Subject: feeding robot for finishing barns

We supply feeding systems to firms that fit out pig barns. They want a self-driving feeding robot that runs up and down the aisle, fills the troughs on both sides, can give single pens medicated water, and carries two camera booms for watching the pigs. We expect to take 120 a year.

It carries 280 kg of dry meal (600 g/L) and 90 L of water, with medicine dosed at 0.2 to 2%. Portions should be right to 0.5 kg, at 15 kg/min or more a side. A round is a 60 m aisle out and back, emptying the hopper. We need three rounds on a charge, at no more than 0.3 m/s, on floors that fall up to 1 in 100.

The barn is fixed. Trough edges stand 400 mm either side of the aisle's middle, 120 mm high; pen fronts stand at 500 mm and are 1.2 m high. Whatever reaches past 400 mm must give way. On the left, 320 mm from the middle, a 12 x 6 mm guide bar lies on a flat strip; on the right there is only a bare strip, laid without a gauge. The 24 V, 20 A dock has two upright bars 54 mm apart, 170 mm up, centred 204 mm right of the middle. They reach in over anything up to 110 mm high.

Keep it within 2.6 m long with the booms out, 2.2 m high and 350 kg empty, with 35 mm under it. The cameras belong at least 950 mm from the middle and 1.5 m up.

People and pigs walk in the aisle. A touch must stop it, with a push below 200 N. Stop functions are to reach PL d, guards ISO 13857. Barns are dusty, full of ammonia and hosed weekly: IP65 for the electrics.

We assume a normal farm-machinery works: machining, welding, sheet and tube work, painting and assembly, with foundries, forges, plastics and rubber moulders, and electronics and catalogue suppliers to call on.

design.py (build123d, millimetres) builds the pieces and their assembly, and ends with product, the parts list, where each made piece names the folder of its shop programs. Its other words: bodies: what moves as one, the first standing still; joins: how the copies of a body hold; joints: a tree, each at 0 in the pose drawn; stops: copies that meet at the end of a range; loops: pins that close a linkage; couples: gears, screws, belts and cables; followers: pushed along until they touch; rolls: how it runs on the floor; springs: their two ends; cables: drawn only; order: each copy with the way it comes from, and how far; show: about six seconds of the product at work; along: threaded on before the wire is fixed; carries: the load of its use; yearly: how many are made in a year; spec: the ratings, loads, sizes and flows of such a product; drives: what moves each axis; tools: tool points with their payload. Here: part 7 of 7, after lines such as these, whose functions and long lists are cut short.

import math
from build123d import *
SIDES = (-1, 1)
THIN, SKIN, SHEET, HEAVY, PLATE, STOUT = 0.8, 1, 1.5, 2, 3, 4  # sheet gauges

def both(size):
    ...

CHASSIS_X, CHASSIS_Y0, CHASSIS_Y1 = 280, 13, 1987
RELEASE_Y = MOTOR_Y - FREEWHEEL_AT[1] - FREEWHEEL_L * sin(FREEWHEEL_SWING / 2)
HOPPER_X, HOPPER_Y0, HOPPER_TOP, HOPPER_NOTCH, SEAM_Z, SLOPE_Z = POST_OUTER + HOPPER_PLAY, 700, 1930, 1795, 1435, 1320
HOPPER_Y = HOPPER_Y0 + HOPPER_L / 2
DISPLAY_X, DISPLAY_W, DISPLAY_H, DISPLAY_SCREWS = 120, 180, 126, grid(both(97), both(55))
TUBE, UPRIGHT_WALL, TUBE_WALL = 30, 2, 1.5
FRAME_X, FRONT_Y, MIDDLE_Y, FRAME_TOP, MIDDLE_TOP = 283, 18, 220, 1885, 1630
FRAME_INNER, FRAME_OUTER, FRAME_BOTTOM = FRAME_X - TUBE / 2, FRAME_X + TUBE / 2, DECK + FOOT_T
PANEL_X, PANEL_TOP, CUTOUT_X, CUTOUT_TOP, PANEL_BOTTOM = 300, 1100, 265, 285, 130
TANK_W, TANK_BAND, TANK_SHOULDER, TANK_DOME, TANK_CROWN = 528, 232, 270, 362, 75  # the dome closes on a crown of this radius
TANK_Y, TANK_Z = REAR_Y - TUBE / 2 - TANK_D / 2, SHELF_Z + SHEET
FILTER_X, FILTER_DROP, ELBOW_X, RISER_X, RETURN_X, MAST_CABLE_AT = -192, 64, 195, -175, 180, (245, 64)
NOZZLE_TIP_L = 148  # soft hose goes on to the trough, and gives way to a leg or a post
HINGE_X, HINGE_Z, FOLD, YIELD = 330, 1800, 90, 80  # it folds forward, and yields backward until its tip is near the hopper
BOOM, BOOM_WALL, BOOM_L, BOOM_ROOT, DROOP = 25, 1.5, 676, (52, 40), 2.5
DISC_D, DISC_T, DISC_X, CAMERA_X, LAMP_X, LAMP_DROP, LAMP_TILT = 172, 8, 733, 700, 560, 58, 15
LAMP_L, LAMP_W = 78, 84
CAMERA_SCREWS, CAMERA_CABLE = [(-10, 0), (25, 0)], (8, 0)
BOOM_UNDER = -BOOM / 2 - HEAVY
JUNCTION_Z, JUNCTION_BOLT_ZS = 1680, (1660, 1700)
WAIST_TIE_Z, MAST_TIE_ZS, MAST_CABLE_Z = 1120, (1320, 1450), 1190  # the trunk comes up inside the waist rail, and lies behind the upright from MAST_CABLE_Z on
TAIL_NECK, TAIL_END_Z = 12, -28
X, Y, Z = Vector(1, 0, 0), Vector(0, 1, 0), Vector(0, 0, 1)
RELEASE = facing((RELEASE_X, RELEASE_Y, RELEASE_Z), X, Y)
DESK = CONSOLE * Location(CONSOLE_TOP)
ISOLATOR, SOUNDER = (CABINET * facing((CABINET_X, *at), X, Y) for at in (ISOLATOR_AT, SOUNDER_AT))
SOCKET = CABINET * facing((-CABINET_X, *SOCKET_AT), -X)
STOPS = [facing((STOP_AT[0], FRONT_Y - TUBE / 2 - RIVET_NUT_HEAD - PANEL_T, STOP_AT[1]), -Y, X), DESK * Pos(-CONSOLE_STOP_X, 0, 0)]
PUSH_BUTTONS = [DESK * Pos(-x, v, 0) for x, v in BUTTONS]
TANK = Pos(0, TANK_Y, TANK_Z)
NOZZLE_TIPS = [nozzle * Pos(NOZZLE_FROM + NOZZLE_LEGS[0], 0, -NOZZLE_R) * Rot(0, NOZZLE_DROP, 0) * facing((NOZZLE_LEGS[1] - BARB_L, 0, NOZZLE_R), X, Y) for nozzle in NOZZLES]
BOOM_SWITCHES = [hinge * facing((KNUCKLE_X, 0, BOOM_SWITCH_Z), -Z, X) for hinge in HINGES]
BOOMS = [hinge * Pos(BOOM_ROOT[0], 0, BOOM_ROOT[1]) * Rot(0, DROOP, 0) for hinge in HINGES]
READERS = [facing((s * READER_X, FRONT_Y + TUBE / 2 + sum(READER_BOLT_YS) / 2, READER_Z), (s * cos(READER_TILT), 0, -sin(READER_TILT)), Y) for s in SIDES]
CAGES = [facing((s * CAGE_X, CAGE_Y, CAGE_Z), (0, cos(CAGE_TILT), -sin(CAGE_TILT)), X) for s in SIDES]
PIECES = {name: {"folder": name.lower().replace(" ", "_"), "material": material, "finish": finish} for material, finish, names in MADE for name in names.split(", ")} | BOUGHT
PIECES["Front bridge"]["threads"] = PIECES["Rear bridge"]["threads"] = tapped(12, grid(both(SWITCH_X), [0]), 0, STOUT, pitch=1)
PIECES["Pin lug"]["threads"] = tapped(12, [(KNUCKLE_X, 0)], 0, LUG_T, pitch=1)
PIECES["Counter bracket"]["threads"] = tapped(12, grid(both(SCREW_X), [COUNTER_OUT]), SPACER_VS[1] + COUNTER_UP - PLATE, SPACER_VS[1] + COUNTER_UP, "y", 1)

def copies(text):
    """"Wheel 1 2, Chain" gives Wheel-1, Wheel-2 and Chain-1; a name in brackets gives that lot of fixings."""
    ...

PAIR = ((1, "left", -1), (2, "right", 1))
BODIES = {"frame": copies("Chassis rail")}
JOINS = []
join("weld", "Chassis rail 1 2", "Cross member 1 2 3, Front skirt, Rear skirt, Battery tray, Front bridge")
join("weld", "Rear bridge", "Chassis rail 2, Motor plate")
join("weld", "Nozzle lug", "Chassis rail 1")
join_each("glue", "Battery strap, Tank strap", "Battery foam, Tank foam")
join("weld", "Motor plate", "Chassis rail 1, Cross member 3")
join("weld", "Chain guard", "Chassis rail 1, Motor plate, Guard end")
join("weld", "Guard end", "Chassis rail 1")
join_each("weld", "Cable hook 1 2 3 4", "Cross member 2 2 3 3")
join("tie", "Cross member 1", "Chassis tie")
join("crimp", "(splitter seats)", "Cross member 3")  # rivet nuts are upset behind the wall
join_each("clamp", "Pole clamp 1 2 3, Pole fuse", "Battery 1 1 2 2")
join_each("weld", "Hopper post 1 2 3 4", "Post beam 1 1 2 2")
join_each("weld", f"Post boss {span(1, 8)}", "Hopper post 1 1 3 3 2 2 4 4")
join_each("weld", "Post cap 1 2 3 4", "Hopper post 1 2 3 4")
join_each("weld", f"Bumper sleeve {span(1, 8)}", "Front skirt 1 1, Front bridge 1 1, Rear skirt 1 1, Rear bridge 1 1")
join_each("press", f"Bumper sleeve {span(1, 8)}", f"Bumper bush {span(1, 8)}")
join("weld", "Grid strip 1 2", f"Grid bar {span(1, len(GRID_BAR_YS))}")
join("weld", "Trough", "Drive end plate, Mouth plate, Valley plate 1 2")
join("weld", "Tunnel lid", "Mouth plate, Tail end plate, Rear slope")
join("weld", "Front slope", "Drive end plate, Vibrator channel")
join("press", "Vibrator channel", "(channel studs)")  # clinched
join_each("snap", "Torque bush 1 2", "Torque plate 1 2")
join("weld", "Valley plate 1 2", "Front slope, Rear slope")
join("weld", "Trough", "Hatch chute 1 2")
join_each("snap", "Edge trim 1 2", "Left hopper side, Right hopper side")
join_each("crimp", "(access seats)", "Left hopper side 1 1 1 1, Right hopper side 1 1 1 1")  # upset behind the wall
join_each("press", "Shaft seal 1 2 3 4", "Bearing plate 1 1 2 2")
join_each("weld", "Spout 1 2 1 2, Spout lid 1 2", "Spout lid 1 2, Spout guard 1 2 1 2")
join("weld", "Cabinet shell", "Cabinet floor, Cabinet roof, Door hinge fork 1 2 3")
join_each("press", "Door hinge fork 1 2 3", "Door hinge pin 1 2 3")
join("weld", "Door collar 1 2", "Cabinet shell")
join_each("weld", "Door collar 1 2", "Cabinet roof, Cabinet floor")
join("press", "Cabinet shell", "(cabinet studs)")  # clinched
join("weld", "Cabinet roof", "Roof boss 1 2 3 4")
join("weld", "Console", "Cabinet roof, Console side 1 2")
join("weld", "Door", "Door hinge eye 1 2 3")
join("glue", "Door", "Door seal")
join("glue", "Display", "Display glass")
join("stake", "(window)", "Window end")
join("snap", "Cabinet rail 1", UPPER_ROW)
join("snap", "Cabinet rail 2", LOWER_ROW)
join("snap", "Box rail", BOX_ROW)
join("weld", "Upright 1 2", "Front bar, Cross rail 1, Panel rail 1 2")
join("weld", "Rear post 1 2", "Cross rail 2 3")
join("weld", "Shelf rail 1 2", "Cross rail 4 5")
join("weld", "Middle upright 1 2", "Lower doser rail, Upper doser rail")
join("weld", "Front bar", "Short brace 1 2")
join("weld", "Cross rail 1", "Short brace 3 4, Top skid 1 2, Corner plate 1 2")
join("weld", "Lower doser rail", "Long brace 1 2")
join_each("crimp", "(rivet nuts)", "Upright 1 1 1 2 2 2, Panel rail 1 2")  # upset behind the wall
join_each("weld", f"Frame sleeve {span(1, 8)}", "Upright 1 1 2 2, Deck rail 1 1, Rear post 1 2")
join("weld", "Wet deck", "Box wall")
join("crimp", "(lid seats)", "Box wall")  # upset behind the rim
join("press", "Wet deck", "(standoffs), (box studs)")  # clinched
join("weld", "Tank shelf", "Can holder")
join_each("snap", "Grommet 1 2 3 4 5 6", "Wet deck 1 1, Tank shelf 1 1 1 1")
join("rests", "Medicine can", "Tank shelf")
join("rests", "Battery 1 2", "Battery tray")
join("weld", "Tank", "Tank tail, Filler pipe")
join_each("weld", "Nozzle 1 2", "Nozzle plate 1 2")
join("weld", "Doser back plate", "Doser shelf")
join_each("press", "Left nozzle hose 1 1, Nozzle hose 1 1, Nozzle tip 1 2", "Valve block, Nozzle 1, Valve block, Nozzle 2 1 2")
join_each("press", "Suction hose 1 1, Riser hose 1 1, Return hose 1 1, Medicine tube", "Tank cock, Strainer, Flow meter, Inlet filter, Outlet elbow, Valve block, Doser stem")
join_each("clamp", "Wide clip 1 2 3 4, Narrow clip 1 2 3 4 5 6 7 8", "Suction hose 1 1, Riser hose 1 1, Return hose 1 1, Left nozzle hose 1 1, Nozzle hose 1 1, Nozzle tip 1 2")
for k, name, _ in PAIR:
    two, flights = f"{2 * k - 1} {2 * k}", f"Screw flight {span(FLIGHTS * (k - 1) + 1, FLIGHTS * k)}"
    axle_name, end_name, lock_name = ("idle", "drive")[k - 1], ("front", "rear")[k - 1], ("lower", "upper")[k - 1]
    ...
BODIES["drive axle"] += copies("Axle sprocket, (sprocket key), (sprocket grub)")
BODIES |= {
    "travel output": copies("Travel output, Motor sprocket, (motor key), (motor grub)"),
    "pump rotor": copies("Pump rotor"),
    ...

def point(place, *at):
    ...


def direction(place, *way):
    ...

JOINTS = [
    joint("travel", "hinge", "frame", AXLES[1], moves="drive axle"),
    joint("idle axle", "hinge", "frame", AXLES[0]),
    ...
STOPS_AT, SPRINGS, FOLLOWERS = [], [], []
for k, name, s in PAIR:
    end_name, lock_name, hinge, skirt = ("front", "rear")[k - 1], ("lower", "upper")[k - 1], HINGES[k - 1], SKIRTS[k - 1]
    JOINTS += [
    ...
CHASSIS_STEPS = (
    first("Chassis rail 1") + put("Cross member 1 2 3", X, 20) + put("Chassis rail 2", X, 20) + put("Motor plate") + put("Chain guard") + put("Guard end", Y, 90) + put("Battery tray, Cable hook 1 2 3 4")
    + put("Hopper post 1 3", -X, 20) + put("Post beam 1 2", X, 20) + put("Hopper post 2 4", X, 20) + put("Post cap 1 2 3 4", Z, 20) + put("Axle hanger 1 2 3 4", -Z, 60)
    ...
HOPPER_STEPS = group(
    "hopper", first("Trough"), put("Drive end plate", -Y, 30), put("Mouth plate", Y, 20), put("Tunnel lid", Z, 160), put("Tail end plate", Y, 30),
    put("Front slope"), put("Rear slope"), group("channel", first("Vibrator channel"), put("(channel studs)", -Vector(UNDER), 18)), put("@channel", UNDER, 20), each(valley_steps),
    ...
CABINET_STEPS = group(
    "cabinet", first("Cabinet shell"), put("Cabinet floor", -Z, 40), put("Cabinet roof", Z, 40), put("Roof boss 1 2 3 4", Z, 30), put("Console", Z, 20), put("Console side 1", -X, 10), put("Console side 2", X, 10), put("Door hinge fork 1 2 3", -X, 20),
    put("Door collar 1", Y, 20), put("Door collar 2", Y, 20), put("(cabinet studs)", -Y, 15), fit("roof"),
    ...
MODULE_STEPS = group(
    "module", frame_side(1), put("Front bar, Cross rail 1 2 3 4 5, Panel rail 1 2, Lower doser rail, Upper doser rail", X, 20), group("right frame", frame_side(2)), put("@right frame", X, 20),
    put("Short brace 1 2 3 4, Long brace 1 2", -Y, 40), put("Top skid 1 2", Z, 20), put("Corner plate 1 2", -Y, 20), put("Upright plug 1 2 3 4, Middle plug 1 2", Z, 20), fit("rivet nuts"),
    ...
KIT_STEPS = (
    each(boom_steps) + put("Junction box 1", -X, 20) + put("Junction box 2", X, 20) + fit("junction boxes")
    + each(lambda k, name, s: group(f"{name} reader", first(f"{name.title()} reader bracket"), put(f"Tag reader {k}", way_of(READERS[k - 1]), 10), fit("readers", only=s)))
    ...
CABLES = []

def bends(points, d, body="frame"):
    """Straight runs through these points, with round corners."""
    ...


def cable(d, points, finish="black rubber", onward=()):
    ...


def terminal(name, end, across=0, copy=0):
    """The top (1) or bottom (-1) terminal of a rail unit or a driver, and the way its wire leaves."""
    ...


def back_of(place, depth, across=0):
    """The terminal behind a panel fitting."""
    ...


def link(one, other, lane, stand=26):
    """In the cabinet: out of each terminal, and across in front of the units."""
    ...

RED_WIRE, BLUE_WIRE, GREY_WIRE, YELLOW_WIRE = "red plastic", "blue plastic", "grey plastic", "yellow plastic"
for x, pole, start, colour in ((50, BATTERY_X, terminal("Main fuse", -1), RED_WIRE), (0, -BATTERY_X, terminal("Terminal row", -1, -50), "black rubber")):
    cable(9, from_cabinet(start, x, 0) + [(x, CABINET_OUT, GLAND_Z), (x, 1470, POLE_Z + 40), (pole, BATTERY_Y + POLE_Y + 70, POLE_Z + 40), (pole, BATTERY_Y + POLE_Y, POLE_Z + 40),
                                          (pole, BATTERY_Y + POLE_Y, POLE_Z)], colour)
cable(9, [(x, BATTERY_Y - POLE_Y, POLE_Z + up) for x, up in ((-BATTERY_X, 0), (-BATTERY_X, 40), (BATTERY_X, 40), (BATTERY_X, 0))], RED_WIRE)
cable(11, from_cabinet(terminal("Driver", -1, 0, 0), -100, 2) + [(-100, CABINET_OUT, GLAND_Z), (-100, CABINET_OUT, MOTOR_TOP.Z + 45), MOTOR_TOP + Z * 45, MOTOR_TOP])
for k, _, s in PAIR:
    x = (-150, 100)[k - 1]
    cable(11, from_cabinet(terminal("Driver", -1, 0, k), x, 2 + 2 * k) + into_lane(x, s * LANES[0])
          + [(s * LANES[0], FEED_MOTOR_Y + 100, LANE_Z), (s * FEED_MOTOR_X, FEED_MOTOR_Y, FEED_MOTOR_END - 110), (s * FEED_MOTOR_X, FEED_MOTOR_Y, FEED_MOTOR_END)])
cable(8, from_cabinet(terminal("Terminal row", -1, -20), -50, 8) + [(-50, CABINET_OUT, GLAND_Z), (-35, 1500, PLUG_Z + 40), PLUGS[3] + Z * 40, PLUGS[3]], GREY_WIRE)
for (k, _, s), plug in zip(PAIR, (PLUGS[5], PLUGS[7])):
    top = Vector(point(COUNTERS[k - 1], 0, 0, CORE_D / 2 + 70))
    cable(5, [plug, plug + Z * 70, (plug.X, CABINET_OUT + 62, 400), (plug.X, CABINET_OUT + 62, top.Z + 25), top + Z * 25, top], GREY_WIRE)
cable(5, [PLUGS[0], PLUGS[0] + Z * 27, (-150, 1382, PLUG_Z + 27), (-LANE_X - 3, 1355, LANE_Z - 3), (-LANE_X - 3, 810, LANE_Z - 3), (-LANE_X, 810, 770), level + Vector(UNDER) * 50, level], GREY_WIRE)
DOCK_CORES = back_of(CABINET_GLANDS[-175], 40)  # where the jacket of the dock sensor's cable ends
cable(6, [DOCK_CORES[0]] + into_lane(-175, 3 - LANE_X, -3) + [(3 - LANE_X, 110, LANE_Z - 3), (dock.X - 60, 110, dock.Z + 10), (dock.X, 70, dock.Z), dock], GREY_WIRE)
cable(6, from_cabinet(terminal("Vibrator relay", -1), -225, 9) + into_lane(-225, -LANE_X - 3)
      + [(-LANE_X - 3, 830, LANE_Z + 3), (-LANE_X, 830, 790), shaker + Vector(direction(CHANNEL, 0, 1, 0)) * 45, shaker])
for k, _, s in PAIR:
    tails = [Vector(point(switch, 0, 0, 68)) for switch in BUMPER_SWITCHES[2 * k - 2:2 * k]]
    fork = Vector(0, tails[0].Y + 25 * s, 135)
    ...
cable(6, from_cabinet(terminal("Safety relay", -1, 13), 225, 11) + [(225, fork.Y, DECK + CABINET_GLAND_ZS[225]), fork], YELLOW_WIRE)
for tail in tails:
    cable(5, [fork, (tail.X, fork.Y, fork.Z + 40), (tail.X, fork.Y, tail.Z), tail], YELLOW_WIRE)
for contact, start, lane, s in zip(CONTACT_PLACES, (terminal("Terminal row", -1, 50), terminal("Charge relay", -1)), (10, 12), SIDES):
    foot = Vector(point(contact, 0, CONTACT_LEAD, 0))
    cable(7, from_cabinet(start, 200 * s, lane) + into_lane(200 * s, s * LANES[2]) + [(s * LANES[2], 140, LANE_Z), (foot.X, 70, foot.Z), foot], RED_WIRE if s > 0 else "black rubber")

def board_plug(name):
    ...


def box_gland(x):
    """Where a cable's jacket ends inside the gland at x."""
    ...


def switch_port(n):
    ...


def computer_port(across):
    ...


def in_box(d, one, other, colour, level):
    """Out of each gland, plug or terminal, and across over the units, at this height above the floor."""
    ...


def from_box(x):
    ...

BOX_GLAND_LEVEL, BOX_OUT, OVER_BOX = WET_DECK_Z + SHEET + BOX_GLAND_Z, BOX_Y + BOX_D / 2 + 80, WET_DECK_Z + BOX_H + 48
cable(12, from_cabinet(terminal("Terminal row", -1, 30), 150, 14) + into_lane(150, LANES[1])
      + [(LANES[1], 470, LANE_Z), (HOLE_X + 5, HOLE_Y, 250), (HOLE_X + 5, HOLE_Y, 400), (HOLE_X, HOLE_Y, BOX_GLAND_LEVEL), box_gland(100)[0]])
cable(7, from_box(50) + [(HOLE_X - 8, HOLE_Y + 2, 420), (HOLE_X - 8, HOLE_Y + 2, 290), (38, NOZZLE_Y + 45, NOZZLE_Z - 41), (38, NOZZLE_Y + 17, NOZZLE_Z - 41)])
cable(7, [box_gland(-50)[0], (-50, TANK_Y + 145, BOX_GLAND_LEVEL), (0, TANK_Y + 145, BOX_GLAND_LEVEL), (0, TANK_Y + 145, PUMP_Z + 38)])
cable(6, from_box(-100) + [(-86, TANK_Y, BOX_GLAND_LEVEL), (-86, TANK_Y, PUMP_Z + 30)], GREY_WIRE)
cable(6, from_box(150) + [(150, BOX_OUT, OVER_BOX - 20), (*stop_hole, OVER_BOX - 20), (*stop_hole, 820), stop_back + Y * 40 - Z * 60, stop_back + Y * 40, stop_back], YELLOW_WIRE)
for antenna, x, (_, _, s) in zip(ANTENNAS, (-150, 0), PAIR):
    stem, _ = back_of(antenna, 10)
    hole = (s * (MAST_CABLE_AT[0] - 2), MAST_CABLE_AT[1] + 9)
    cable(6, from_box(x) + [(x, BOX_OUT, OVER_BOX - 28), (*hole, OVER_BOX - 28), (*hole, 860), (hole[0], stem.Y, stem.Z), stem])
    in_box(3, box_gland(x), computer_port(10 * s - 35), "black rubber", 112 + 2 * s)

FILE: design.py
for n, (d, colour, one, other) in enumerate([
    (4, RED_WIRE, box_gland(100), terminal("Box terminals", 1, 8)),
    (3, YELLOW_WIRE, box_gland(150), terminal("Box terminals", 1, 0)),  # the front stop button's cores...
    (3, YELLOW_WIRE, box_gland(100), terminal("Box terminals", 1, -4)),  # ...go on into the module trunk, with the boom switches'
    (3, BLUE_WIRE, box_gland(100), terminal("Kit contactor", 1, 15, 1)),  # its coil, from the safety relay
    (3, BLUE_WIRE, box_gland(100), board_plug("bus")),
    (4, RED_WIRE, terminal("Box terminals", -1, 8), terminal("Converter", -1, 10)),
    (4, RED_WIRE, terminal("Box terminals", -1, 0), terminal("Kit contactor", -1, 0, 1)),
    (3, RED_WIRE, terminal("Box terminals", -1, -8), terminal("Kit contactor", -1, 0, 0)),
    (4, RED_WIRE, terminal("Kit contactor", 1, -10, 1), board_plug("supply")),
    (3, RED_WIRE, terminal("Converter", -1, -10), terminal("Network switch", -1, 10)),
    (3, RED_WIRE, terminal("Converter", -1, 0), computer_port(10)),
    (3, BLUE_WIRE, terminal("Kit contactor", -1, -15, 0), computer_port(45)),
    *[(3, RED_WIRE, terminal("Kit contactor", 1, 10 * s, 0), box_gland(200 * s)) for s in SIDES],
    *[(3, GREY_WIRE, terminal("Box terminals", 1, -9), box_gland(200 * s)) for s in SIDES],  # boom switches and tag readers
    *[(4, GREY_WIRE, board_plug(name), box_gland(x)) for name, x in (("valves", 50), ("pump", -50), ("meter", -100))],
]):
    in_box(d, one, other, colour, 104 + 4 * (n % 9))
for n, end in enumerate((box_gland(-200), box_gland(100), box_gland(200))):  # Ethernet, over the switch's booted plugs
    in_box(6, end, switch_port((2, 3, 1)[n]), BLUE_WIRE, 150)
in_box(4, computer_port(28), switch_port(0), BLUE_WIRE, 150)

# Masts and booms
for k, name, s in PAIR:
    boom, behind_mast = BOOMS[k - 1], FRONT_Y + TUBE / 2 + 7
    box_x, box_foot = s * (FRAME_OUTER + 16), JUNCTION_Z - 45
    hole = (s * (MAST_CABLE_AT[0] + 5), MAST_CABLE_AT[1] - 2)
    cable(12, from_box(200 * s) + [(200 * s, BOX_OUT, OVER_BOX), (*hole, OVER_BOX), (*hole, PANEL_TOP - 20), (s * FRAME_X, behind_mast, MAST_CABLE_Z),
                                   (s * FRAME_X, behind_mast, box_foot - 170), (box_x, behind_mast, box_foot - 100), (box_x, FRONT_Y, box_foot - 40), (box_x, FRONT_Y, box_foot)])
    side = -BOOM / 2 - 7
    camera_x, camera_y = CAMERA_X + CAMERA_CABLE[0], CAMERA_CABLE[1]
    outlet = Vector(s * (FRAME_OUTER + 40), (FRONT_Y, -14)[k - 1], JUNCTION_Z + 10)
    over_cheek = ((2, side - 14, -62), (14, side - 14, -3), (70, side - 10, -3), (130, side, -3), (LAMP_X + 50, side, -3))
    cable(12, [outlet, outlet + X * s * 6], onward=bends([point(boom, *at) for at in over_cheek], 12, f"{name} boom"))
    for d, route in ((6, [(LAMP_X + 50, side, -3), (camera_x - 62, side, -3), (camera_x - 40, side, 28), (camera_x, camera_y, 32), (camera_x, camera_y, -5), (camera_x, camera_y, BOOM_UNDER - DISC_T)]),
                     (5, [(LAMP_X + 50, side, -3), (LAMP_X + 75, side - 18, -3), (LAMP_X + 78, side - 18, -42), (LAMP_X + 64, -15, -57), (LAMP_X + LAMP_L / 2 - 1, -15, BOOM_UNDER - LAMP_DROP + 10)])):
        CABLES.append({"d": d, "finish": "black rubber", "through": bends([point(boom, *at) for at in route], d, f"{name} boom")})
    lamp, reader = CAGES[k - 1], READERS[k - 1]
    cable(6, [(box_x, -18, box_foot), (box_x, -18, box_foot - 22), (s * 295, -82, box_foot - 22), point(lamp, 0, 0, -44), point(lamp, 0, 0, -22)])
    tail, entry = Vector(point(BOOM_SWITCHES[k - 1], 0, 0, 68)), Vector(s * (FRAME_OUTER + 40), (-10, FRONT_Y)[k - 1], JUNCTION_Z - 25)
    cable(5, [tail, tail - Z * 20, entry + X * s * 24, entry], YELLOW_WIRE)
    foot = Vector(point(reader, 0, -s * 42, 5))
    cable(5, [(box_x + s * 14, FRONT_Y + 2, box_foot), (box_x + s * 14, FRONT_Y + 2, box_foot - 22), foot + Vector(direction(reader, 0, -s, 0)) * 40, foot])

# In the cabinet
isolator_in, isolator_out = (back_of(ISOLATOR, SKIN + 58, across) for across in both(14))
for lane, (d, colour, one, other) in enumerate([
    (9, RED_WIRE, terminal("Main fuse", 1), isolator_in),
    (9, RED_WIRE, isolator_out, terminal("Traction contactor", 1, -15)),
    (9, RED_WIRE, terminal("Traction contactor", -1, -15), terminal("Traction contactor", 1, -15, 1)),
    (5, RED_WIRE, terminal("Main fuse", 1, 9), terminal("Charge breaker", -1, 4)),
    (5, RED_WIRE, terminal("Charge breaker", 1, -5), terminal("Charge relay", 1, 5)),
    (3, RED_WIRE, terminal("Charge relay", -1, 6), terminal("Coil breaker", 1)),  # from the dock's side of the relay
    (3, RED_WIRE, terminal("Coil breaker", -1), DOCK_CORES),  # the dock sensor's supply
    (3, BLUE_WIRE, DOCK_CORES, terminal("Charge relay", -1, -6)),  # its output, to the coil
    (3, "black rubber", terminal("Charge relay", 1, 0), terminal("Terminal row", 1, 56)),  # the minus of coil and sensor
    (5, RED_WIRE, terminal("Traction contactor", 1, 4), terminal("Battery guard", 1, -10)),
    (5, RED_WIRE, terminal("Battery guard", 1, 10), terminal("Module breaker", -1, -4)),
    (3, "black rubber", terminal("Battery guard", -1), terminal("Terminal row", -1, 10)),
    (4, RED_WIRE, terminal("Module breaker", -1, 4), terminal("Branch breaker", -1, -4, 2)),
    *[(4, RED_WIRE, terminal("Branch breaker", -1, -4, n), terminal("Branch breaker", -1, 4, n + 1)) for n in range(2)],
    (4, RED_WIRE, terminal("Module breaker", 1), terminal("Terminal row", 1, 50)),
    (4, RED_WIRE, terminal("Traction contactor", -1, 22, 1), terminal("Vibrator breaker", 1)),
    (4, RED_WIRE, terminal("Vibrator breaker", -1), terminal("Vibrator relay", 1, -4)),
    (3, BLUE_WIRE, terminal("Controller", -1, 55), terminal("Vibrator relay", 1, 5)),  # coil
    (3, BLUE_WIRE, terminal("Controller", -1, 70), terminal("Charge relay", 1, -5)),  # auxiliary contact: docked
    (4, "black rubber", terminal("Terminal row", 1, 0), terminal("Audio amplifier", -1)),
    *[(5, RED_WIRE, terminal("Traction contactor", -1, 12 * n - 15, 1), terminal("Drive breaker", 1, 0, n)) for n in range(3)],
    *[(5, RED_WIRE, terminal("Drive breaker", -1, 6, n), terminal("Driver", 1, -32, 2 - n)) for n in range(3)],
    *[(5, "black rubber", terminal("Terminal row", 1, 15 * n - 50), terminal("Driver", 1, 20, 2 - n)) for n in range(3)],
    *[(4, RED_WIRE, terminal("Branch breaker", 1, 0, n), terminal(name, 1, across)) for n, (name, across) in enumerate((("Controller", 65), ("Safety relay", 5), ("Audio amplifier", 15)))],
    *[(4, BLUE_WIRE, terminal("Safety relay", -1, 5 * n - 10), terminal("Traction contactor", 1, 15, n)) for n in range(2)],  # coil and mirror contact
    (4, BLUE_WIRE, terminal("Safety relay", -1, 0), terminal("Driver", -1, 20, 0)),  # the brake, into the travel motor's cable
    (5, YELLOW_WIRE, terminal("Safety relay", -1, 8), terminal("Terminal row", 1, 10)),  # front stop button, boom switches and kit contactor 2, into the module trunk
    (7, GREY_WIRE, terminal("Controller", -1, 40), terminal("Terminal row", 1, 30)),
    *[(4, BLUE_WIRE, terminal("Controller", -1, 20 * n - 60), terminal("Driver", 1, 0, 2 - n)) for n in range(3)],
    (4, YELLOW_WIRE, terminal("Safety relay", 1, -5), back_of(STOPS[1], SKIN + 44)),
    (3, BLUE_WIRE, terminal("Safety relay", 1, 15), back_of(PUSH_BUTTONS[0], SKIN + 44)),  # reset
    (6, GREY_WIRE, terminal("Controller", 1, 45), back_of(DESK * Pos(-DISPLAY_X, 0, 0), 32)),
    *[(3, BLUE_WIRE, terminal("Controller", 1, 15 * n - 70), back_of(button, SKIN + 44)) for n, button in enumerate(PUSH_BUTTONS[1:])],
    (5, BLUE_WIRE, terminal("Controller", 1, 25), back_of(SOCKET, 10)),
    (4, GREY_WIRE, terminal("Audio amplifier", 1, -15), back_of(SOUNDER, 10)),
]):
    cable(d, link(one, other, lane % 14, 3.2 * d + 6), colour)


MOUTHS = [point(tip, 0, 0, NOZZLE_TIP_L - 5) for tip in NOZZLE_TIPS]

product = {
    "name": "Pig barn feeding robot with medication module and camera booms",
    "yearly": 120,
    "pieces": PIECES,
    "bodies": BODIES,
    "joins": JOINS,
    "joints": JOINTS,
    "stops": STOPS_AT,
    "loops": [{"between": ["release bar", "frame"], "type": "slot", "at": point(RELEASE, CHASSIS_Y1 + PLATE / 2 - RELEASE_Y, 0, 0), "axis": [1, 0, 0], "along": [0, 1, 0]}],
    "couples": [{"follows": "travel output", "drive": "travel", "between": ["Motor sprocket-1", "Axle sprocket-1"], "belt": "Chain-1"}],
    "followers": FOLLOWERS,
    "springs": SPRINGS,
    "rolls": {"along": [0, -1, 0], "wheels": [["idle axle", "Wheel-1", "Plain wheel-1"], ["travel", "Wheel-2", "Plain wheel-2"]], "driven_by": "travel"},
    "drives": [
        {"joint": "travel", "by": ["Travel gearmotor-1", "Travel output-1"], "rated": 37, "peak": 75, "speed": 101, "brake": True},
        *[{"joint": f"{name} screw", "by": [f"Feed gearmotor-{k}", f"Feed output-{k}"], "rated": 13, "peak": 26, "speed": 456} for k, name, _ in PAIR],
        {"joint": "pump", "by": ["Pump-1", "Pump rotor-1"], "rated": 0.2, "peak": 0.5, "speed": 14400},
    ],
    "tools": [{"on": "Trough-1", "at": [0, HOPPER_Y, SEAM_Z], "payload_kg": 280}, {"on": "Tank-1", "at": [0, TANK_Y, TANK_Z + TANK_SHOULDER], "payload_kg": 90}],
    "carries": [{"on": copies("Trough, Valley plate 1 2, Front slope, Rear slope"), "newtons": 2750}, {"on": ["Tank shelf-1"], "newtons": 900}],
    "cables": CABLES,
    "order": CHASSIS_STEPS + HOPPER_STEPS + CABINET_STEPS + MODULE_STEPS + KIT_STEPS,
    "show": [  # the booms and the cameras have no motors: a hand sets them
        {"move": {"travel": 240, "left pan": 30, "right pan": -30, "left tilt": 45, "right tilt": 45}, "seconds": 2.4},
        {"move": {"left screw": 720, "right screw": 720, "pump": 3600}, "seconds": 1.6, "steady": True},
        {"move": {"travel": 0, "left pan": 0, "right pan": 0, "left tilt": 0, "right tilt": 0}, "seconds": 2.4},
        {"move": {"left boom": FOLD, "right boom": FOLD}, "seconds": 0.8},
        {"move": {"left boom": 0, "right boom": 0}, "seconds": 0.8},
    ],
    "spec": {
        "grams": 275000,
        "volts": 24,
        "ip": 65,  # of the cabinet, the module's box, the gearmotors and the fittings
        "flows": [{"of": "water", "bar": 4, "in": point(TANK, 0, 0, -TAIL_NECK), "out": mouth, "open": {"tank cock": 0}, "shut": {"tank cock": 90}, "bore": 8} for mouth in MOUTHS],
        "loads": [{"joint": "travel", "newton_metres": 37}, {"joint": "left screw", "newton_metres": 13}, {"joint": "right screw", "newton_metres": 13}],
    },
}
